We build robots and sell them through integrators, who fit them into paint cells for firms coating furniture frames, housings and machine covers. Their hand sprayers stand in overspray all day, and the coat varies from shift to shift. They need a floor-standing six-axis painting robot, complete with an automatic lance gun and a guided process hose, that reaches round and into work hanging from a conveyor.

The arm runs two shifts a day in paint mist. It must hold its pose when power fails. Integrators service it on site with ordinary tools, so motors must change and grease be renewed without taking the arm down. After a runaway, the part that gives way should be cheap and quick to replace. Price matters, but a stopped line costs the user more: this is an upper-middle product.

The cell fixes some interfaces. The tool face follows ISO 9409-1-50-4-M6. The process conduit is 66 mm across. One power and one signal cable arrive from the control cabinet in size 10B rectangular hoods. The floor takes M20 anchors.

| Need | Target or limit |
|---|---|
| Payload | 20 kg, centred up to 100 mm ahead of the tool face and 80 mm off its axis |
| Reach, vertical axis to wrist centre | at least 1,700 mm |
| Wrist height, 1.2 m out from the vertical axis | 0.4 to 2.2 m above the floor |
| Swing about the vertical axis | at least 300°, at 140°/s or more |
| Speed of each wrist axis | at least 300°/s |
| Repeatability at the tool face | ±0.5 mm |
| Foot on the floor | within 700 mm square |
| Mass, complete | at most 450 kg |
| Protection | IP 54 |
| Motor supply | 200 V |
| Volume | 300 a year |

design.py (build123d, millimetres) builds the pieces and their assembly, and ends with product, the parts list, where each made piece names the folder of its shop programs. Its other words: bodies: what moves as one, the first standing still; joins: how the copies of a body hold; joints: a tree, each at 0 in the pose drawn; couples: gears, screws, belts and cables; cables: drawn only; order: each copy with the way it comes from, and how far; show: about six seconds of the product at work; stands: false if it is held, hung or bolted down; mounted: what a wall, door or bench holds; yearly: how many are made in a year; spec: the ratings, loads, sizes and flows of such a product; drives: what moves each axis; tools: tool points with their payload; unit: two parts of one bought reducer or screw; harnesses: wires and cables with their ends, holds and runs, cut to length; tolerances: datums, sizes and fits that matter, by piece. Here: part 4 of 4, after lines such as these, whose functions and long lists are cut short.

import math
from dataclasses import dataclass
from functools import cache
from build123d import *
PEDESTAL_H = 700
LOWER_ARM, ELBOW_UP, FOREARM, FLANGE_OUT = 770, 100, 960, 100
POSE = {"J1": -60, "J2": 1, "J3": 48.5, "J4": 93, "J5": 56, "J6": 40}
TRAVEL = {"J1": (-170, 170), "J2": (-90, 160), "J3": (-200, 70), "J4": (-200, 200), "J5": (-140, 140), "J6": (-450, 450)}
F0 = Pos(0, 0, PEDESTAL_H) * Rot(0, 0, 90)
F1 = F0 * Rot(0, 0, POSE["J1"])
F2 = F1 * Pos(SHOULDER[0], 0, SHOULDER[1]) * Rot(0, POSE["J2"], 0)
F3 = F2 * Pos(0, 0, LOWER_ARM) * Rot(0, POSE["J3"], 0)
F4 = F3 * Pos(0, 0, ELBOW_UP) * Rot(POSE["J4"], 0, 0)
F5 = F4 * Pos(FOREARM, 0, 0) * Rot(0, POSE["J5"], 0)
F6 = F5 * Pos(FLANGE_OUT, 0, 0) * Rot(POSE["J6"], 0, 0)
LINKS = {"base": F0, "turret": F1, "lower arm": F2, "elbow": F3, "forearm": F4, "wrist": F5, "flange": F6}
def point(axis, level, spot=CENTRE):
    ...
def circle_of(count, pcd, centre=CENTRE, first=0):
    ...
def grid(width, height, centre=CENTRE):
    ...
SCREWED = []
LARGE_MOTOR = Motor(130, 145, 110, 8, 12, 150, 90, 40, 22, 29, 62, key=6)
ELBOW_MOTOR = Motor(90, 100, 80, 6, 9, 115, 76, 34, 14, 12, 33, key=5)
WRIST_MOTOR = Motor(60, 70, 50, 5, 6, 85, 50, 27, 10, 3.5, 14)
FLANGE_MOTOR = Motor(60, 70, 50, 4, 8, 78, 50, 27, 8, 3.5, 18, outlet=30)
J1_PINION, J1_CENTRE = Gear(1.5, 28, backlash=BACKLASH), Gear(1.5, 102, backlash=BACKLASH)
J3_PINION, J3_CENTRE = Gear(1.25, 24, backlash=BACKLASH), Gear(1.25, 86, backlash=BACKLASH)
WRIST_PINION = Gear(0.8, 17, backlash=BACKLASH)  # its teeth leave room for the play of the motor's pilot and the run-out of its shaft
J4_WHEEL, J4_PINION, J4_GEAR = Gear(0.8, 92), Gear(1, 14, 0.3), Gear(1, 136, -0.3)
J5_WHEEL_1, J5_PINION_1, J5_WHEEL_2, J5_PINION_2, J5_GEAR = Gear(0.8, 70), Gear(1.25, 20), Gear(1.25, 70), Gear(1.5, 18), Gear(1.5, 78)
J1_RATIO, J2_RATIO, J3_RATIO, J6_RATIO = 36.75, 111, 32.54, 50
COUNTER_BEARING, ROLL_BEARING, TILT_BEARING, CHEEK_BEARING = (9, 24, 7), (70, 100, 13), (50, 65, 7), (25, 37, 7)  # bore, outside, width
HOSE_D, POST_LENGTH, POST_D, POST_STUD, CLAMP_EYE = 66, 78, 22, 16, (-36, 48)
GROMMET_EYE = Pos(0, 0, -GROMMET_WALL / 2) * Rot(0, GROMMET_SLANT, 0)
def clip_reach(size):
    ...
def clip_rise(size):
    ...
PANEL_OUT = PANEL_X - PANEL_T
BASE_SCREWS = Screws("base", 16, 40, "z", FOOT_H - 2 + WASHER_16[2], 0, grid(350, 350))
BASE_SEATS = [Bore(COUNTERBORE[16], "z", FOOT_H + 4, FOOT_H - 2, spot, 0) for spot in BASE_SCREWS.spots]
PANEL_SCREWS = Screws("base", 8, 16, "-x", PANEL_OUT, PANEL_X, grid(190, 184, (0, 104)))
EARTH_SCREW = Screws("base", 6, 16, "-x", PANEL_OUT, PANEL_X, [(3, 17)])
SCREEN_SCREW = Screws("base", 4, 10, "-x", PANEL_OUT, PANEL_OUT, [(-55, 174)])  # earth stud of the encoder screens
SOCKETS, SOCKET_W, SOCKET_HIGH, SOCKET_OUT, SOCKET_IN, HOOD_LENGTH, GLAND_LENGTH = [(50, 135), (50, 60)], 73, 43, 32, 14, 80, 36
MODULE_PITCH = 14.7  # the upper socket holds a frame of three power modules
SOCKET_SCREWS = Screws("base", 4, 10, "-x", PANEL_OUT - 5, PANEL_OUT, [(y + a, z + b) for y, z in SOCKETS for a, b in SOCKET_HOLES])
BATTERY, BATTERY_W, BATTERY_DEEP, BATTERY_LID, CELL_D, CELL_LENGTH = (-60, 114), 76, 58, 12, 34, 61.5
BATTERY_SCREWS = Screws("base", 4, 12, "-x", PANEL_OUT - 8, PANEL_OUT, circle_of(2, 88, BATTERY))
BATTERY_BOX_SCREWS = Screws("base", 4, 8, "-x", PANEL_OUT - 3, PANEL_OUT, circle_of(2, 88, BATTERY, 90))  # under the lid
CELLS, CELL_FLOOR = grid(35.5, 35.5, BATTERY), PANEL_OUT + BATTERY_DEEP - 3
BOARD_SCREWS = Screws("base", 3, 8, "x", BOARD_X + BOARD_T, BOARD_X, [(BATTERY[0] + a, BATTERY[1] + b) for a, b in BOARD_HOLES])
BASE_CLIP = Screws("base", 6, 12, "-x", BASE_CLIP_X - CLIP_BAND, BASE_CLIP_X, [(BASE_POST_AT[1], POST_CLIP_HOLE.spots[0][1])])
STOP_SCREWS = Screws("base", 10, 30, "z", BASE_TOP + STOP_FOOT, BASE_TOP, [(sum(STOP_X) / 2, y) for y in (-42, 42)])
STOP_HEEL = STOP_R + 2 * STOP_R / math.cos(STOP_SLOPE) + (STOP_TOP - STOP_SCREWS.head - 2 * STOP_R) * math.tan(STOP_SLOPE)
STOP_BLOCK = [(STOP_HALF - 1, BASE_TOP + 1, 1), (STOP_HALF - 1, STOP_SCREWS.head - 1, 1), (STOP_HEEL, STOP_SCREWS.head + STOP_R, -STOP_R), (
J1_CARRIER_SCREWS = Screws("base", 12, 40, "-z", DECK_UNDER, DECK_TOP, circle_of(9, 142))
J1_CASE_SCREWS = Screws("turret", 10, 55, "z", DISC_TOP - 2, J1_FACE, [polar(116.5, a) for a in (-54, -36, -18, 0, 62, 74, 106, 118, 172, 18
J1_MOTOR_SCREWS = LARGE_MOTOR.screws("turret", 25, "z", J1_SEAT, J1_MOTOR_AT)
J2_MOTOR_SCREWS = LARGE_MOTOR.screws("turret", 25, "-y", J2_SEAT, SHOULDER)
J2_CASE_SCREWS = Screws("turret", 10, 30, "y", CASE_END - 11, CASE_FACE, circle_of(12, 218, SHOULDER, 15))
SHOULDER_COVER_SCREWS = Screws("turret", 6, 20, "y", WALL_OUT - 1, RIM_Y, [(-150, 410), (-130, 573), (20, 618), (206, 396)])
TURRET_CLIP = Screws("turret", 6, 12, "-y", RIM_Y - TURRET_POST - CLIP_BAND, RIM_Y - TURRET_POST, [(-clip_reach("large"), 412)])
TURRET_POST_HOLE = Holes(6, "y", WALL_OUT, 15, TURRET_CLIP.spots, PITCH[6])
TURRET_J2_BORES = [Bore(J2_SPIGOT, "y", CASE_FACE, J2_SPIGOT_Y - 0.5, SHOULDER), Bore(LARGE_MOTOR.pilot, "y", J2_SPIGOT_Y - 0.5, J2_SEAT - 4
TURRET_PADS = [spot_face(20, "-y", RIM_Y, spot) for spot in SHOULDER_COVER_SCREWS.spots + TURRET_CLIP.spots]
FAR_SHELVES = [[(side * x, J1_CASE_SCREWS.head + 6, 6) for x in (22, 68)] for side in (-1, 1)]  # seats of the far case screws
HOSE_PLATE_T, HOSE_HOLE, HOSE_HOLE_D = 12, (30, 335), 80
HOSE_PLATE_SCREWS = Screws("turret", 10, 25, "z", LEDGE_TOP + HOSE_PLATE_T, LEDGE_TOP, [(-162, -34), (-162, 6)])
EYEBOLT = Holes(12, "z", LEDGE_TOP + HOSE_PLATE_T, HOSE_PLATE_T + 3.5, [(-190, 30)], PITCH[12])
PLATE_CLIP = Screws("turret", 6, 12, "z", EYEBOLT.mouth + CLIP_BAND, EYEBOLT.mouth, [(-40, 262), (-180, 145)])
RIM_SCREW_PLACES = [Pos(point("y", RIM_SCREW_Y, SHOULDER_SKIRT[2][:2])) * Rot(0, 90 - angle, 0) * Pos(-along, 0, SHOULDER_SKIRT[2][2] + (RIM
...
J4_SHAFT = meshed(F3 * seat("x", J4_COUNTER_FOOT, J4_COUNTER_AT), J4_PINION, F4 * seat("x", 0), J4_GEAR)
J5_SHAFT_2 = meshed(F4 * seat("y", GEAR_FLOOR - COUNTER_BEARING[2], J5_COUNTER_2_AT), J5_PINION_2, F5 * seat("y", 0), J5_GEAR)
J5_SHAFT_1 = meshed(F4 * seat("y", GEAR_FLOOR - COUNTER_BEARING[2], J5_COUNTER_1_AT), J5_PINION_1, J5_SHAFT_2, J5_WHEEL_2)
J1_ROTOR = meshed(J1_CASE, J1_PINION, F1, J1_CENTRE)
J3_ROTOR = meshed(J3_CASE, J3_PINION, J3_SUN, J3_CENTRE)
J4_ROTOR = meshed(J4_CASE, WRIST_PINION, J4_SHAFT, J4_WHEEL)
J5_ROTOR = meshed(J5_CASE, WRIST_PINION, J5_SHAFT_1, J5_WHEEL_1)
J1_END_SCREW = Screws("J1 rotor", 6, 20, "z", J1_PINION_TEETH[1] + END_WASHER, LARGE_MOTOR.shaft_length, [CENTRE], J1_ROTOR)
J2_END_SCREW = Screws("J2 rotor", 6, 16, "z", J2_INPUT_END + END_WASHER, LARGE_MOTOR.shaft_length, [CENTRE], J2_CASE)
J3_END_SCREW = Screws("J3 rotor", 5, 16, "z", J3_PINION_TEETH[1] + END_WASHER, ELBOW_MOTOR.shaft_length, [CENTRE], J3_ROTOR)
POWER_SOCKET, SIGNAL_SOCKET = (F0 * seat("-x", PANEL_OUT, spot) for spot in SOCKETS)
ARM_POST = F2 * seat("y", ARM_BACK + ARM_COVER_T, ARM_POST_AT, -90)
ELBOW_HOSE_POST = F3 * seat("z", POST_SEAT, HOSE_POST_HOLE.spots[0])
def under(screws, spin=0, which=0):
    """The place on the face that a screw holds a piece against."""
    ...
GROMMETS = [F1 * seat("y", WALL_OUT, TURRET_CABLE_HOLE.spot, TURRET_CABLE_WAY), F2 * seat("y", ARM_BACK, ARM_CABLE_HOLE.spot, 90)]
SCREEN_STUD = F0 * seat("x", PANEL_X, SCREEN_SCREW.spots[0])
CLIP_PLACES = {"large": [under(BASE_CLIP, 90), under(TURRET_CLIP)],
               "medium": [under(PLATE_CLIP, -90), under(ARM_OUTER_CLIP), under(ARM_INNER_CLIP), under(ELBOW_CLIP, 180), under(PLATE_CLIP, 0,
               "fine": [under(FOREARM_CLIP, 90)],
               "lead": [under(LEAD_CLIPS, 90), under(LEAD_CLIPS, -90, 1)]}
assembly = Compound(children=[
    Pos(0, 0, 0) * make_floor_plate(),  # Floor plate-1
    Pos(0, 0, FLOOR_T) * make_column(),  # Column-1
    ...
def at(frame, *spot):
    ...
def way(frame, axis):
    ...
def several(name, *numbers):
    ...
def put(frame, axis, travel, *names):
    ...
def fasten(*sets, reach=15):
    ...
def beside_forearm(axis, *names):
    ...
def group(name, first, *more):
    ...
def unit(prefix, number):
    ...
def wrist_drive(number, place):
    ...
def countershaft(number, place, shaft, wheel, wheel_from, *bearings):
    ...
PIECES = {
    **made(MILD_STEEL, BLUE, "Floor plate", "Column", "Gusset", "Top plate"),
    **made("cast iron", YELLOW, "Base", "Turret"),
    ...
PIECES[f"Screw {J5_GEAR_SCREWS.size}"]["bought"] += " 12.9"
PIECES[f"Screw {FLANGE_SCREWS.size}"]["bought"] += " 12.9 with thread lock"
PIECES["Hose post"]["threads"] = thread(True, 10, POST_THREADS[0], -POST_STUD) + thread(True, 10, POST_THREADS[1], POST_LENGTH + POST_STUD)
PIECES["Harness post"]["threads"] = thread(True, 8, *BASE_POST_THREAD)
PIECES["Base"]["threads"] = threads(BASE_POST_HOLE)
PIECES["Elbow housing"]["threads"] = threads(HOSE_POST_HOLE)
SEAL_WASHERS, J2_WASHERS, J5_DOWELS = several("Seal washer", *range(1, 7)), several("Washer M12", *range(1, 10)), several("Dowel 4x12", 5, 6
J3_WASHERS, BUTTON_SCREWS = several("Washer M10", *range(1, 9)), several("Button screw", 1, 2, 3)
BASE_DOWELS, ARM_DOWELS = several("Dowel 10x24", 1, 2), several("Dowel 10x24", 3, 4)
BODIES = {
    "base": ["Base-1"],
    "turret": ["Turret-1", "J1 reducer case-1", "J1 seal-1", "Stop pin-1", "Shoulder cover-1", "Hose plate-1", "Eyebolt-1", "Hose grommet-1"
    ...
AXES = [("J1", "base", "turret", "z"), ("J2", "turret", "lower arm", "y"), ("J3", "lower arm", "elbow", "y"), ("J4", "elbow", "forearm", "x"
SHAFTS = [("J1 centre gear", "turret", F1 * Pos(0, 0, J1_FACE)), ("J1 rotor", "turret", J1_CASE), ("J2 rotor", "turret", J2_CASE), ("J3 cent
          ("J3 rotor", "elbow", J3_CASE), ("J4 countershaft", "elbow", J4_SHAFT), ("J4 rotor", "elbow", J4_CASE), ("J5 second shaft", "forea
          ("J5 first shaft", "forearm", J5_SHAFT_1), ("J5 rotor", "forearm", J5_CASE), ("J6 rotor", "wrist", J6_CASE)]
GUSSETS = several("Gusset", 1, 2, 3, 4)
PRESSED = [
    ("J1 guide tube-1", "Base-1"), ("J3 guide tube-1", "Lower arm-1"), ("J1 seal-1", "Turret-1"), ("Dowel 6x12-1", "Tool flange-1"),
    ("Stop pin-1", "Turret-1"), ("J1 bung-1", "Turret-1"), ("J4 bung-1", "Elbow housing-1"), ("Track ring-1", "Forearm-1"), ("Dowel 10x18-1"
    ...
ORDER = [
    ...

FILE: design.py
    group("J1 drive", unit("Large", 1), put(J1_ROTOR, "z", 80, "O-ring 114-2"), put(J1_ROTOR, "x", 90, "Key 6-1"), put(J1_ROTOR, "z", 50, "J1 pinion-1"), put(J1_ROTOR, "z", 20, "Large end washer-1"), *fasten(J1_END_SCREW)),
    put(F1, "y", 90, "O-ring 188-1"), put(F1, "y", 90, "J2 reducer case-1", "J2 reducer carrier-1", "J2 input gear-1"), *fasten(J2_CASE_SCREWS),
    group("J2 drive", unit("Large", 2), put(J2_CASE, "z", 80, "O-ring 114-3"), put(J2_CASE, "x", 90, "Key 6-2")),
    put(F1, "-y", 100, "@J2 drive"), put(F1, "y", 40, "Large end washer-2"), *fasten(J2_MOTOR_SCREWS, J2_END_SCREW),
    group("hose plate", ["Hose plate-1"], put(F1, "z", 30, "Hose grommet-1")),
    put(F1, "-x", 120, "@hose plate"), *fasten(HOSE_PLATE_SCREWS), put(F1, "z", 30, "Eyebolt-1"),
    group("lower arm", ["Lower arm-1"], put(F2, "-y", 40, "Core plug-1", "Core plug-2", "Buffer-1"), put(F2, "-y", 60, "J3 guide tube-1", *ARM_DOWELS), put(F2, "y", 80, "Grease plug-2"),
          *fasten(ARM_BUFFER_SCREW, ARM_EARTH_SCREW, reach=50)),
    put(F2, "y", 30, "O-ring 84-1"), put(F2, "y", 110, "@lower arm"), put(F2, "y", 90, *J2_WASHERS), *fasten(J2_CARRIER_SCREWS),
    group("J3 drive", unit("Elbow", 1), put(J3_ROTOR, "z", 50, "O-ring 84-3"), put(J3_ROTOR, "x", 70, "Key 5-1"), put(J3_ROTOR, "z", 40, "J3 pinion-1"), put(J3_ROTOR, "z", 20, "Small end washer-1"), *fasten(J3_END_SCREW)),
    wrist_drive(1, J4_ROTOR), countershaft(1, J4_SHAFT, "J4 countershaft-1", "J4 wheel-1", "-z", 1),
    group("elbow", ["Elbow housing-1"], put(F3, "y", 80, "Tube seal-1", "O-ring 150-1"), put(F3, "y", 70, "J3 reducer case-1", "J3 reducer carrier-1", "J3 centre gear-1"), put(F3, "y", 50, "Buffer-2", "Buffer-3"),
          *fasten(J3_CASE_SCREWS, ELBOW_BUFFER_SCREWS), put(F3, "x", 80, "Tube seal-2", "Dowel 6x16-1", "Dowel 6x16-2"), put(F3, "x", 80, "@countershaft 1"),
          put(F3, "-y", 170, "Elbow stand-off-1", "Grease plug-3", "Grease plug-8"),
          put(F3, "-x", 60, "@wrist drive 1"), *fasten(J4_MOTOR_SCREWS), put(F3, "-y", 80, "@J3 drive"), put(F3, "-y", 20, "Cover tab-1"), *fasten(J3_MOTOR_SCREWS, TAB_SCREW)),
    put(F2, "-y", 120, "O-ring 84-2"), put(F2, "-y", 120, "@elbow"), put(F2, "y", 60, *J3_WASHERS), *fasten(J3_CARRIER_SCREWS),
    group("gearbox front", ["Gearbox front-1"], put(F3, "x", 20, "Roll seal-1", "Grease plug-4", "Grease plug-9"), put(F3, "-x", 30, "Roll bearing outer-1", "Roll bearing inner-1", "Shaft shim-1"),
          put(F3, "-x", 20, "Shaft bearing outer-2", "Shaft bearing inner-2"), put(F3, "-x", 20, "Bearing retainer-1"), put(F3, "x", 20, *SEAL_WASHERS), *fasten(RETAINER_SCREWS)),
    group("forearm", ["Forearm-1"], put(F4, "-x", 40, "Track ring-1"), put(F4, "-x", 50, "@gearbox front"), put(F4, "-x", 30, "J4 spindle gear-1"), *fasten(SPINDLE_SCREWS)),
    put(F4, "x", 90, "@forearm"), beside_forearm("-y", *FRONT_SCREWS.names[:3]), beside_forearm("z", *FRONT_SCREWS.names[3:]),
    wrist_drive(2, J5_ROTOR), put(F4, "-y", 150, "@wrist drive 2"), put(F4, "-y", 120, "Dowel 4x12-1", "Dowel 4x12-2"), *fasten(J5_MOTOR_SCREWS, reach=140),
    put(F4, "-y", 130, "Tilt bearing outer-1", "Tilt bearing inner-1"),
    group("tool flange", ["Tool flange-1"], put(F6, "x", 20, "Dowel 6x12-1")),
    group("wrist", ["Tilting body-1"], {"put": unit("Flange", 1), "path": [[19 * c for c in way(F5, "-x")], [90 * c for c in way(F5, "-z")]]}, *fasten(J6_MOTOR_SCREWS),
          put(F5, "x", 30, "J6 reducer case-1", "J6 flexspline-1", "J6 wave generator-1"), *fasten(J6_CASE_SCREWS), put(F5, "x", 20, "@tool flange"), *fasten(FLANGE_SCREWS),
          put(F5, "-z", 40, "Motor lid-1"), *fasten(TILT_LID_SCREWS), put(F5, "y", 30, *J5_DOWELS), put(F5, "-y", 30, "Lead bush-1")),
    countershaft(2, J5_SHAFT_1, "J5 first shaft-1", "J5 first wheel-1", "z", 4), countershaft(3, J5_SHAFT_2, "J5 second shaft-1", "J5 second wheel-1", "-z", 5),
    put(F4, "y", 60, "Shaft bearing inner-3", "Shaft bearing outer-3"), put(F4, "y", 60, "@countershaft 3"), put(F4, "y", 60, "@countershaft 2"), put(F4, "y", 60, "J5 gear-1"),
    # The gear is pressed in to half a millimetre short of its place while the open fork lets its bearing be backed; its stub then pilots the tilting body, and the screws draw it home.
    put(F4, "-y", 130, "@wrist"), *fasten(J5_GEAR_SCREWS),
    # The pinion bearing overhangs the gear's teeth, so it goes on and comes off with the cover.
    group("gear cover", ["Gear cover-1"], put(F4, "-y", 20, "Dowel 10x18-1", "Pinion shim-1"), put(F4, "-y", 20, "Pinion bearing outer-1", "Pinion bearing inner-1")),
    put(F4, "y", 30, "Dowel 4x12-3", "Dowel 4x12-4", "Shaft shim-2"), put(F4, "y", 30, "@gear cover"), *fasten(GEAR_COVER_SCREWS), put(F4, "y", 20, "Grease plug-5", "Grease plug-10"),
    # The harness is drawn in; then the clips, the split grommets and the bungs close round it. The J1 motor follows, as it stands before the turret's clip.
    put(F1, "z", 25, "J1 bung-1"), put(F3, "-x", 20, "J4 bung-1"), put(F1, "y", 20, "Harness grommet-1"), put(F2, "y", 20, "Harness grommet-2"),
    put(F0, "-x", 200, "Large clip-1"), put(F1, "-y", 200, "Large clip-2"), put(F1, "z", 30, "Medium clip-1", "Medium clip-5"), put(F2, "y", 80, "Medium clip-2", "Medium clip-3"),
    put(F3, "-y", 120, "Medium clip-4"), put(F4, "-y", 120, "Fine clip-1"), *fasten(BASE_CLIP, TURRET_CLIP, PLATE_CLIP, ARM_OUTER_CLIP, ARM_INNER_CLIP, ELBOW_CLIP, FOREARM_CLIP, reach=190),
    put(F1, "z", 100, "@J1 drive"), *fasten(J1_MOTOR_SCREWS),
    group("thin cheek", ["Thin cheek-1"], put(F4, "y", 20, "Cheek shim-1"), put(F4, "y", 20, "Cheek bearing outer-1", "Cheek bearing inner-1"), put(F4, "y", 30, "Medium clip-6", "Medium clip-7"), *fasten(PLUG_CLIPS)),
    put(F4, "-y", 40, "@thin cheek"), put(F4, "-y", 30, "Lead clip-1", "Lead clip-2"), *fasten(CHEEK_SCREWS, LEAD_CLIPS), put(F4, "-y", 20, "Channel lid-1"), *fasten(CHANNEL_SCREWS),
    group("panel", ["Connector panel-1"], put(F0, "-x", 80, "Panel socket-1", "Signal socket-1", "Plug hood-1", "Signal plug hood-1", "Battery box-1", "Breather-1"), *fasten(BATTERY_BOX_SCREWS, SCREEN_SCREW), put(F0, "x", 20, "Nut M4-1"),
          put(F0, "-x", 110, *several("Cell", 1, 2, 3, 4)), put(F0, "-x", 60, "Battery lid-1"),
          put(F0, "x", 30, "Junction board-1"), *fasten(SOCKET_SCREWS, BATTERY_SCREWS, BOARD_SCREWS)),
    put(F0, "-x", 240, "@panel"), *fasten(PANEL_SCREWS, EARTH_SCREW),
    put(F1, "-y", 260, "Shoulder cover-1"), put(F3, "-y", 210, "Elbow cover-1"), *fasten(SHOULDER_COVER_SCREWS, ELBOW_COVER_SCREWS, FACE_SCREW, reach=150),
    *(put(F1 * place, "z", 20, name) for place, name in zip(RIM_SCREW_PLACES, BUTTON_SCREWS)),
    group("arm cover", ["Arm cover-1"], put(F2, "y", 30, "Hose post-1"), put(F2, "-y", 30, "Nut M10-1"), put(F2, "y", 30, "Hose clamp-1")),
    put(F2, "y", 60, "@arm cover"), put(F2, "y", 40, "Hub cover-1"), *fasten(ARM_COVER_SCREWS, HUB_COVER_SCREWS),
    put(F3, "z", 30, "Hose post-2"), put(F3, "z", 30, "Hose clamp-2"),
    group("gun bracket", ["Gun bracket-1"], put(F6, "-x", 20, "Gun spigot-1")),
    group("gun", ["Spray gun-1"], put(F6 * GUN, "-x", 90, "Hose collar-1"), *fasten(GUN_SCREWS), put(F6 * GUN, "-z", 20, "@gun bracket"), *fasten(COLLAR_SCREWS)),
    put(F6, "x", 30, "@gun"), *fasten(TOOL_SCREWS), put(F6 * GUN, "y", 20, "Set screw-1"), put(F6 * GUN, "-y", 20, "Set screw-2"),
]

# ---------------------------------------------------------------- wiring
# The cabinet, with the six-axis amplifier and the stop circuit that cuts drives and brakes, is left out.
# Upper socket: 200 V phases and earth of each motor (J1, J2 13 A; J3 5 A; J4, J5 2.6 A; J6 1.5 A), and 90 V, 0.3 A to each brake.
# Each phase has one contact that bears its peak: 40 A for J1 and J2, 16 A for J3 and J4, 10 A for J5 and J6.
# The brakes have three feeds (J2, J3, J1 with the wrist) and one return. They branch at welded splices in shrink sleeves, as do the earth cores from the frame's leading earth contact.
# Earth: a 4 mm2 wire to the base's own screw; a core to the lower arm's own screw; the other links through their motors' frames; the gun by its own lead in the paint hose.
# Lower socket: 5 V, 0.6 A and six data pairs, by the junction board and one screened cable to each encoder; J6's ends in fine wires under a tinned braid.
# The screens' drain wires meet on the board, and are earthed at the panel's stud.
# Battery box: 6 V backup, by the board's fuse and diode to each encoder.
ENCODER_AMPS = 0.1
MOTOR_WIRES = {1: ("AWG12", 13), 2: ("AWG12", 13), 3: ("AWG18", 5), 4: ("AWG22", 2.6), 5: ("AWG22", 2.6), 6: ("AWG24", 1.5)}

BRAKE_FEEDS = {1: "BKC", 2: "BKA", 3: "BKB", 4: "BKC", 5: "BKC", 6: "BKC"}
# The upper socket's contacts by their rating in amps, each with its place: A and B are the CD modules, C is the EE module, and PE is the frame's earth contact
CD_MODULES = {"A": -MODULE_PITCH, "B": 0}
POWER_CONTACTS = {40: {"PE": (-27, 9), **{f"{module}{n + 1}": spot for module, x in CD_MODULES.items() for n, spot in enumerate(circle_of(3, 9, (x, 8), 90))}},
                  16: {f"C{n + 1}": (MODULE_PITCH + 6 * (n // 4) - 3, 6 * (n % 4) - 9) for n in range(8)},
                  10: {f"{module}{n + 4}": spot for module, x in CD_MODULES.items() for n, spot in enumerate(grid(6, 6, (x, -9)))}}
CONTACT_NETS = {"A1": "U1", "A2": "V1", "A3": "W1", "A4": "U5", "A5": "V5", "A6": "W5", "A7": "BKA",
                "B1": "U2", "B2": "V2", "B3": "W2", "B4": "U6", "B5": "V6", "B6": "W6", "B7": "BKC",
                "C1": "U3", "C2": "V3", "C3": "W3", "C4": "BKB", "C5": "U4", "C6": "V4", "C7": "W4", "C8": "BKN", "PE": "PE"}
SOCKET_PINS = {CONTACT_NETS[pin]: f"power{amps}.{pin}" for amps, pins in POWER_CONTACTS.items() for pin in pins}
SHARED_CORES = [("PE", "AWG12", "green-yellow", 0), ("BKC", "AWG20", "yellow", 1.2), ("BKN", "AWG20", "blue", 1.8)]
SPLICE_PINS = {net: f"splices.{n + 1}" for n, (net, *_) in enumerate(SHARED_CORES)}
SIGNAL_NETS = ["+5V", "GND", "+5V", "GND"] + [f"RD{k}{pole}" for k in MOTOR_WIRES for pole in "PN"] + ["SCREEN"]
SIGNAL_CONTACTS = {str(n + 1): (4 * (n // 6) - 4, 4 * (n % 6) - 10) for n in range(len(SIGNAL_NETS))}
CORE_COLOURS = ("red", "black", "blue", "white", "orange", "brown")


def encoder_nets(k):
    return ["+5V", "GND", f"RD{k}P", f"RD{k}N", "VBACKUP", "SCREEN"]


def motor_cores(k):
    size, amps = MOTOR_WIRES[k]
    brake = size if k == 4 else "AWG24"
    return [(f"U{k}", size, "red", amps), (f"V{k}", size, "white", amps), (f"W{k}", size, "black", amps), ("PE", size, "green-yellow", 0), (BRAKE_FEEDS[k], brake, "yellow", 0.3), ("BKN", brake, "blue", 0.3)]


def power_wires(cores, end, sources=None):
    """The cores go to the end's pins in turn, from their nets' sources or else from the like pins of the lead's own plug."""
    return [[net, sources[net] if sources else f"plug.{n + 1}", f"{end}.{n + 1}", f"{gauge} flex PTFE 600 V {colour}", load] for n, (net, gauge, colour, load) in enumerate(cores)]


def socket_contacts(copy, place, spots, amps):
    middle = [(min(across) + max(across)) / 2 for across in zip(*spots.values())]
    return {"on": copy, "by": "spring", "at": at(place, *middle, -SOCKET_IN), "out": way(place, "-z"), "pins": {pin: at(place, *spot, -SOCKET_IN) for pin, spot in spots.items()}, "amps": amps}


def plug(copy, place, spot, kind, leaves=None):
    return {"on": copy, "by": kind, "at": at(place, *spot), "out": way(place, "x"), "row": way(place, "z" if leaves in ("y", "-y") else "y"), **({"exit": way(place, leaves)} if leaves else {})}


def motor_plugs(k, names, place, motor, power, signal, leaves=(None, None)):
    return {f"motor{k}": plug(names[0], place, motor.power_socket, power, leaves[0]), f"encoder{k}": plug(names[2], place, motor.signal_socket, signal, leaves[1])}


def clip(size, number):
    place = CLIP_PLACES[size][number - 1]
    return {"by": f"{size.title()} clip-{number}", "at": at(place, clip_reach(size), 0, clip_rise(size) + 0.1), "along": way(place, "y")}


def grommet(number):
    eye = GROMMETS[number - 1] * GROMMET_EYE
    return {"by": f"Harness grommet-{number}", "at": at(eye, 0, 0, 0), "along": way(eye, "z")}


def breakout(frame, spot, along):
    return {"at": at(frame, *spot), "along": list((frame * Pos(Vector(along).normalized())).position - frame.position)}


def led(frame, *spots):
    return [at(frame, *spot) for spot in spots]


def inline(side, axis, kind, mate):
    """One half of a plug pair that is clipped into the thin cheek."""
    holder = clip("medium", 6 if side > 0 else 7)
    return {"on": holder["by"], "by": kind, "at": holder["at"], "out": way(F4, axis), "row": way(F4, "z"), "mates": mate}


def wrist_lead(name, side, kind, end, socket, lengths, cover, wires):
    """A lead of the J6 motor: out through the hollow trunnion, and back along the channel in the thin cheek."""
    return {"name": name, "after": "Grease plug-5",
            "ends": {"plug": {**inline(side, "x", kind, f"Arm.{end}"), "fitted_in_place": True}, end: plug(*socket, "lead")},
            "holds": {"channel": clip("lead", 1 if side > 0 else 2)},
            "runs": [{"via": ["plug", lengths[0], *led(F4, (797, -62, 26 * side), (838, -66, 12 * side)), "channel",
                              lengths[1], *led(F4, (915, -70, 12 * side), (952, -70, 6 * side), (FOREARM, -52, 3 * side)), end], "cover": cover}],
            "wires": wires}


def hood(socket, drawn, place, contacts, amps):
    return {"on": socket, "drawn": drawn, "by": f"heavy-duty {contacts}", "at": at(place, 0, 0, SOCKET_OUT + HOOD_LENGTH + GLAND_LENGTH), "out": way(place, "z"), "amps": amps, "keyed": "coding pins"}


ARM_HARNESS = {
    "name": "Arm", "after": "Grease plug-5",
    "ends": {**{f"power{amps}": socket_contacts("Panel socket-1", POWER_SOCKET, spots, amps) for amps, spots in POWER_CONTACTS.items()},
             "splices": {"by": "splice", **breakout(F0, (-90, 30, 68), (0.15, -0.5, -0.85))},
             **{f"board{k}": {"board": "Junction board-1", "ref": f"J{k}", "keyed": "numbered sleeves"} for k in MOTOR_WIRES},
             **motor_plugs(1, unit("Large", 1), J1_CASE, LARGE_MOTOR, "M23 6", "M12 6", ("y", "y")),
             **motor_plugs(2, unit("Large", 2), J2_CASE, LARGE_MOTOR, "M23 6", "M12 6", ("z", "y")),
             **motor_plugs(3, unit("Elbow", 1), J3_CASE, ELBOW_MOTOR, "M17 6", "M12 6", ("z", None)),
             **motor_plugs(4, unit("Wrist", 1), J4_CASE, WRIST_MOTOR, "M12 power 6", "M8 6", ("-y", "-y")),
             **motor_plugs(5, unit("Wrist", 2), J5_CASE, WRIST_MOTOR, "Micro-Fit 2x3", "JST PA 6"),
             "earth": {"on": ARM_EARTH_SCREW.names[0], "by": "ring M5", "at": at(under(ARM_EARTH_SCREW), 0, 0, 0), "out": way(F2, "-z"), "row": way(F2, "y")},
             "motor6": inline(1, "-x", "Micro-Fit 2x3", "Flange power.plug"), "encoder6": inline(-1, "-x", "Nano-Fit 2x4", "Flange signal.plug")},
    "holds": {"gather": breakout(F0, (-128, 52, 128), (1, 0, -0.4)), "fan": breakout(F0, (-84, -72, 74), (0.4, -0.4, -1)), "base": clip("large", 1), "turret": clip("large", 2),
              "motor fork": breakout(F1, (35, 0, 492), (1, 0, 0)), "wall": grommet(1), "ledge": clip("medium", 5), "plate": clip("medium", 1),
              "shoulder": clip("medium", 2), "back": grommet(2), "arm": clip("medium", 3), "elbow": clip("medium", 4), "bay": clip("fine", 1)},
    "runs": [*([f"power{amps}", 65, "gather"] for amps in POWER_CONTACTS),
             {"via": ["gather", 85, "splices", 260, *led(F0, (-85, 5, 35), (-75, -85, 25), (-35, -100, 55)), "base"], "cover": "ties"},
             *([f"board{k}", length, "fan"] for k, length in zip(MOTOR_WIRES, (80, 80, 67, 69, 60, 61))), ["fan", 100, *led(F0, (-55, -100, 45)), "base"],
             ["base", 420, *led(F0, (-18, 28, 105), (0, 0, 215)), "turret"],
             ["turret", 95, "motor fork"], ["motor fork", 54, "motor1"], ["motor fork", 88, "encoder1"],
             ["motor fork", 200, *led(F1, (78, -2, 462), (115, -5, 432)), "motor2"], ["motor fork", 195, *led(F1, (66, -70, 455)), "encoder2"],
             ["turret", 200, *led(F1, (-6, 3, 452), (-45, 25, 480)), "wall"],
             # Outside the castings the harness runs in a closed polyurethane sleeve.
             {"via": ["wall", 135, "ledge", 185, "plate", 500, *led(F1, (90, 245, 400), (160, 235, 560)), "shoulder", 93, "back"], "cover": "sleeve"}, ["back", 150, "arm"],
             ["arm", 555, *led(F2, (0, 182, 600), (0, 182, 725), (0, 168, 760), (0, 130, LOWER_ARM), (0, 45, LOWER_ARM)), "elbow"],
             ["elbow", 160, *led(F3, (-40, 10, 105)), "motor3"], ["elbow", 220, *led(F3, (-45, -20, 130), (-67, -60, 145)), "encoder3"],
             ["elbow", 168, *led(F3, (0, 2, 135)), "motor4"], ["elbow", 160, *led(F3, (-22, 0, 125)), "encoder4"],
             ["elbow", 740, *led(F4, (60, 0, 0), (170, 0, 0), (560, 10, 0)), "bay"],
             ["arm", 55, "earth"], ["bay", 105, "motor5"], ["bay", 135, "encoder5"], ["bay", 152, "motor6"], ["bay", 152, "encoder6"]],
    "wires": [wire for k in MOTOR_WIRES for wire in power_wires(motor_cores(k), f"motor{k}", SOCKET_PINS | SPLICE_PINS)]
    + power_wires(SHARED_CORES, "splices", SOCKET_PINS) + power_wires([("PE", "AWG18", "green-yellow", 0)], "earth", SPLICE_PINS),
    "cables": [{"kind": "6x0.14 screened robot cable", "d": 4.2, "from": f"board{k}", "to": f"encoder{k}",
                "cores": [[net, str(n + 1), str(n + 1), CORE_COLOURS[n], ENCODER_AMPS] for n, net in enumerate(encoder_nets(k))]} for k in MOTOR_WIRES],
}
ARM_HARNESS["ends"]["motor3"]["fitted_in_place"] = ARM_HARNESS["ends"]["encoder3"]["fitted_in_place"] = True
WRIST_HARNESSES = [
    wrist_lead("Flange power", 1, "Micro-Fit 2x3", "motor6", ("Flange motor-1", J6_CASE, FLANGE_MOTOR.power_socket), (120, 140), "sleeve", power_wires(motor_cores(6), "motor6")),
    wrist_lead("Flange signal", -1, "Nano-Fit 2x4", "encoder6", ("Flange encoder-1", J6_CASE, FLANGE_MOTOR.signal_socket), (140, 183), "grey braid",
               [[net, f"plug.{n + 1}", f"encoder6.{n + 1}", f"AWG26 flex PTFE {CORE_COLOURS[n]}", ENCODER_AMPS] for n, net in enumerate(encoder_nets(6))]),
]
SIGNAL_HARNESS = {
    "name": "Signal", "after": "Junction board-1",
    "ends": {"socket": socket_contacts("Signal socket-1", SIGNAL_SOCKET, SIGNAL_CONTACTS, 10), "board": {"board": "Junction board-1", "ref": "J7"},
             "stud": {"on": SCREEN_SCREW.names[0], "by": "ring M4", "at": at(SCREEN_STUD, 0, 0, 0), "out": way(F0, "y"), "row": way(F0, "x")}},
    "runs": [{"via": ["socket", 200, *led(F0, (-110, 20, 62), (-92, -35, 78)), "board"], "cover": "twisted"}, ["stud", 205, *led(F0, (-175, -12, 170), (-110, -12, 110)), "board"]],
    "wires": [[net, f"socket.{n + 1}", f"board.{n + 1}", f"AWG24 {CORE_COLOURS[n % 2 + 2 * (n > 3)]}", 0.3 if n < 4 else 0.02] for n, net in enumerate(SIGNAL_NETS)]
    + [["SCREEN", "stud.1", f"board.{len(SIGNAL_NETS) + 1}", "AWG22 green", 0]],
}
BATTERY_HARNESS = {
    "name": "Battery", "after": "Junction board-1",
    "ends": {"box": {"on": "Battery box-1", "by": "lead", "at": at(F0, CELL_FLOOR - 6, BATTERY[0] + BATTERY_W / 2, 133), "out": way(F0, "y")}, "board": {"board": "Junction board-1", "ref": "J8"}},
    "runs": [["box", 80, *led(F0, (-135, -8, 133), (-112, -18, 133)), "board"]],
    "wires": [["BAT", "box.1", "board.1", "AWG24 red", 0.01], ["GND", "box.2", "board.2", "AWG24 black", 0.01]],
}
CABINET_HARNESS = {
    "name": "Cabinet",
    "ends": {"power": hood("Panel socket-1", "Plug hood-1", POWER_SOCKET, 22, 40), "signal": hood("Signal socket-1", "Signal plug hood-1", SIGNAL_SOCKET, 42, 10),
             "earth": {"on": EARTH_SCREW.names[0], "by": "ring M6", "at": at(F0, PANEL_OUT, *EARTH_SCREW.spots[0]), "out": way(F0, "y"), "row": way(F0, "-x")},
             "cabinet": {"by": "open", "at": at(F0, -345, 45, 60 - PEDESTAL_H), "out": way(F0, "z")}},
    "holds": {"fork": breakout(F0, (-408, 46, -12), (0, 0, 1))},
    "runs": [["power", 190, "fork"], ["signal", 106, "fork"], ["earth", 280, *led(F0, (-270, 25, -10), (-320, 15, -45), (-370, 25, 5)), "fork"],
             {"via": ["fork", 653, *led(F0, (-388, 48, -230), (-350, 48, -420)), "cabinet"], "cover": "conduit 48"}],
    "wires": [["PE", "earth.1", "cabinet.1", "4 mm2 green-yellow"]],
    "cables": [{"kind": "motor cable", "d": 15, "from": "power", "to": "cabinet", "amps": MOTOR_WIRES[1][1]}, {"kind": "encoder cable", "d": 11, "from": "signal", "to": "cabinet", "amps": 0.6}],
}
# Paint, atomising air and trigger air; the tubes and the gun's earth lead run on through the paint hose to the booth, and only their ends are laid
GUN_TUBES = [{"name": name, "after": "Spray gun-1",
              "ends": {"gun": {"on": "Spray gun-1", "by": "fitting", "at": at(F6 * GUN, INLET_END, *spot), "out": way(F6 * GUN, "-x"), "keyed": "coloured tubes"},
                       "booth": {"by": "open", "body": "flange", "at": at(F6 * GUN, HOSE_END, *spot), "out": way(F6 * GUN, "x")}},
              "runs": [["gun", INLET_END - HOSE_END, "booth"]],
              "cables": [{"kind": "PU hose 6x4", "d": 6, "from": "gun", "to": "booth"}]} for name, spot in zip(("Paint", "Atomising air", "Trigger air"), GUN_INLETS)]

GUN_EARTH = {"name": "Gun earth", "after": "Hose collar-1",
             "ends": {"gun": {"on": GUN_SCREWS.names[0], "by": "ring M5", "at": at(F6 * GUN, GUN_SCREWS.head, *GUN_SCREWS.spots[0]), "out": way(F6 * GUN * Rot(30, 0, 0), "z"), "row": way(F6 * GUN, "-x")},
                      "booth": {"by": "open", "body": "flange", "at": at(F6 * GUN, 12, 8, 21), "out": way(F6 * GUN, "x")}},
             "runs": [["gun", 30, "booth"]],
             "wires": [["PE", "gun.1", "booth.1", "1.5 mm2 flex green-yellow"]]}


def hose_way(*stations):
    """Each station is a body, a place and, in a clamp, its way; between clamps the hose runs from one neighbour toward the other."""
    places = [Vector(place) for _, place, *_ in stations]
    free = [list((places[min(k + 1, len(places) - 1)] - places[max(k - 1, 0)]).normalized()) for k in range(len(places))]
    return [[body, place, held[0] if held else free[k]] for k, (body, place, *held) in enumerate(stations)]


def hose_eye(body, post, axis):
    return body, at(post, 0, CLAMP_EYE[0], POST_LENGTH + CLAMP_EYE[1]), way(post, axis)


# The paint hose belongs to the booth. It is too short for the whole travel of the axes, so the controller keeps them within its slack; it is drawn, not laid as a harness
PAINT_HOSE = hose_way(
    *(("base", place) for place in led(F0, (-519, 420, -200), (-355, 390, -364), (-170, 360, -455), (0, 330, -416), (68, 300, -294))),
    ("turret", at(F1, *HOSE_HOLE, EYEBOLT.mouth - 5), way(F1, "z")), hose_eye("lower arm", ARM_POST, "x"),
    *(("elbow", place) for place in led(F3, (-70, 330, 60), (-160, 255, 205))), hose_eye("elbow", ELBOW_HOSE_POST, "x"),
    *(("elbow", place) for place in led(F3, (259, -40, 194), (417, -185, -11), (634, -235, -90), (872, -105, -72))),
    ("flange", at(F6 * GUN, 0, 0, 0), way(F6 * GUN, "x")), ("flange", at(F6 * GUN, HOSE_END, 0, 0), way(F6 * GUN, "x")))

# The three dowels of the last J5 gear clock it and share the torque of a crash, so none lies in a slot: in both pieces their holes are held to the joint face and the pilot.
TOLERANCES = {name: {"datums": [[0, J5_STUB_END, 0], [pilot / 2, J5_STUB_END + 2, 0]],
                     "features": [{"at": list(point("y", J5_STUB_END + inward, spot)), "d": hole, "size": "H7", "position": 0.015} for spot in J5_GEAR_DOWELS]}
              for name, pilot, hole, inward in (("J5 gear", TILT_BEARING[0], J5_GEAR_DOWEL_HOLES.d, 3), ("Tilting body", J5_STUB_SEAT.d, DOWEL_4[0], -3))}

product = {
    "name": "Six-axis painting robot on a pedestal",
    "yearly": 300,
    "pieces": PIECES,
    "bodies": {body: names + [name for s in SCREWED if s.body == body for name in s.names] for body, names in BODIES.items()},
    # The pedestal has MAG fillet welds. The wave generator is driven by a flat, and kept on by retaining compound.
    "joins": [["Column-1", plate, "weld"] for plate in ("Floor plate-1", "Top plate-1")] + [[gusset, other, "weld"] for gusset in GUSSETS for other in ("Column-1", "Floor plate-1")]
    + [[*pair, "press"] for pair in PRESSED] + [["J6 wave generator-1", "Flange rotor-1", "glue"]]
    + [[*pair, "snap"] for pair in (("Hose grommet-1", "Hose plate-1"), ("Harness grommet-1", "Turret-1"), ("Harness grommet-2", "Lower arm-1"))],
    "joints": [{"name": name, "type": "hinge", "on": on, "moves": moves, "at": at(LINKS[moves], 0, 0, 0), "axis": way(LINKS[moves], axis), "range": [end - POSE[name] for end in TRAVEL[name]]} for name, on, moves, axis in AXES]
    + [{"name": name, "type": "hinge", "on": on, "moves": name, "at": at(place, 0, 0, 0), "axis": way(place, "z")} for name, on, place in SHAFTS],
    "couples": [
        {"follows": "J1 centre gear", "drive": "J1", "ratio": -J1_RATIO, "between": ["J1 centre gear-1", "J1 reducer carrier-1"], "unit": True},
        {"follows": "J1 rotor", "drive": "J1 centre gear", "ratio": J1_CENTRE.teeth / J1_PINION.teeth, "between": ["J1 pinion-1", "J1 centre gear-1"]},
        {"follows": "J2 rotor", "drive": "J2", "ratio": J2_RATIO, "between": ["J2 input gear-1", "J2 reducer carrier-1"], "unit": True},
        {"follows": "J3 centre gear", "drive": "J3", "ratio": -J3_RATIO, "between": ["J3 centre gear-1", "J3 reducer carrier-1"], "unit": True},
        {"follows": "J3 rotor", "drive": "J3 centre gear", "ratio": -J3_CENTRE.teeth / J3_PINION.teeth, "between": ["J3 pinion-1", "J3 centre gear-1"]},
        {"follows": "J4 countershaft", "drive": "J4", "ratio": -J4_GEAR.teeth / J4_PINION.teeth, "between": ["J4 countershaft-1", "J4 spindle gear-1"]},
        {"follows": "J4 rotor", "drive": "J4 countershaft", "ratio": -J4_WHEEL.teeth / WRIST_PINION.teeth, "between": ["Wrist pinion-1", "J4 wheel-1"]},
        {"follows": "J5 second shaft", "drive": "J5", "ratio": -J5_GEAR.teeth / J5_PINION_2.teeth, "between": ["J5 second shaft-1", "J5 gear-1"]},
        {"follows": "J5 first shaft", "drive": "J5 second shaft", "ratio": -J5_WHEEL_2.teeth / J5_PINION_1.teeth, "between": ["J5 first shaft-1", "J5 second wheel-1"]},
        {"follows": "J5 rotor", "drive": "J5 first shaft", "ratio": -J5_WHEEL_1.teeth / WRIST_PINION.teeth, "between": ["Wrist pinion-2", "J5 first wheel-1"]},
        {"follows": "J6 rotor", "drive": "J6", "ratio": -J6_RATIO, "between": ["J6 wave generator-1", "J6 flexspline-1"], "unit": True},
    ],

    "drives": [{"joint": joint, "by": unit(*motor)[:2], "rated": rated, "peak": peak, "speed": speed, "brake": True} for joint, motor, rated, peak, speed in (
        ("J1", ("Large", 1), 980, 2450, 165), ("J2", ("Large", 2), 1030, 2690, 165), ("J3", ("Elbow", 1), 412, 1030, 175),
        ("J4", ("Wrist", 1), 62, 130, 350), ("J5", ("Wrist", 2), 70, 130, 340), ("J6", ("Flange", 1), 21, 44, 520))],
    "order": ORDER,
    "tolerances": TOLERANCES,
    "harnesses": [ARM_HARNESS, *WRIST_HARNESSES, SIGNAL_HARNESS, BATTERY_HARNESS, CABINET_HARNESS, *GUN_TUBES, GUN_EARTH],
    "cables": [{"d": HOSE_D, "finish": "black rubber", "through": PAINT_HOSE}],
    "tools": [{"on": "Tool flange-1", "at": at(F6, 0, 0, 0), "payload_kg": 20}],
    "show": [{"move": dict(zip(POSE, angles)), "seconds": seconds, "steady": spraying} for angles, seconds, spraying in (
        ((0, 0, 16, 0, -30, 0), 0.6, False), ((23, 74, -123, 1, 68, -6), 1.5, False), ((44, 15, -31, 23, -7, -66), 1.1, False),
        ((63, 12, -27, 44, -18, -79), 0.5, True), ((80, 17, -34, 73, -19, -85), 0.5, True), ((79, 27, -30, 77, -1, -83), 0.3, False),
        ((62, 23, -24, 55, 1, -77), 0.5, True), ((43, 26, -28, 34, 6, -70), 0.5, True), ((0, 0, 0, 0, 0, 0), 0.9, False))],
    # Eight M20 anchors hold the floor plate; they belong to the building.
    "stands": False,
    "mounted": ["Floor plate-1"],
    # 220 kg for the arm, and an estimated 160 kg for pedestal, gun and hose fittings
    # IP 54: grommets and bungs close base, lower arm and forearm; under the splash covers, which drain below, motors and plugs are sealed.
    # Foot, lids and panel are bedded in sealant in place of gaskets
    "spec": {"grams": 380000, "volts": 200, "ip": 54, "mates": [["Tool flange-1", "PCD 50"]]},
}
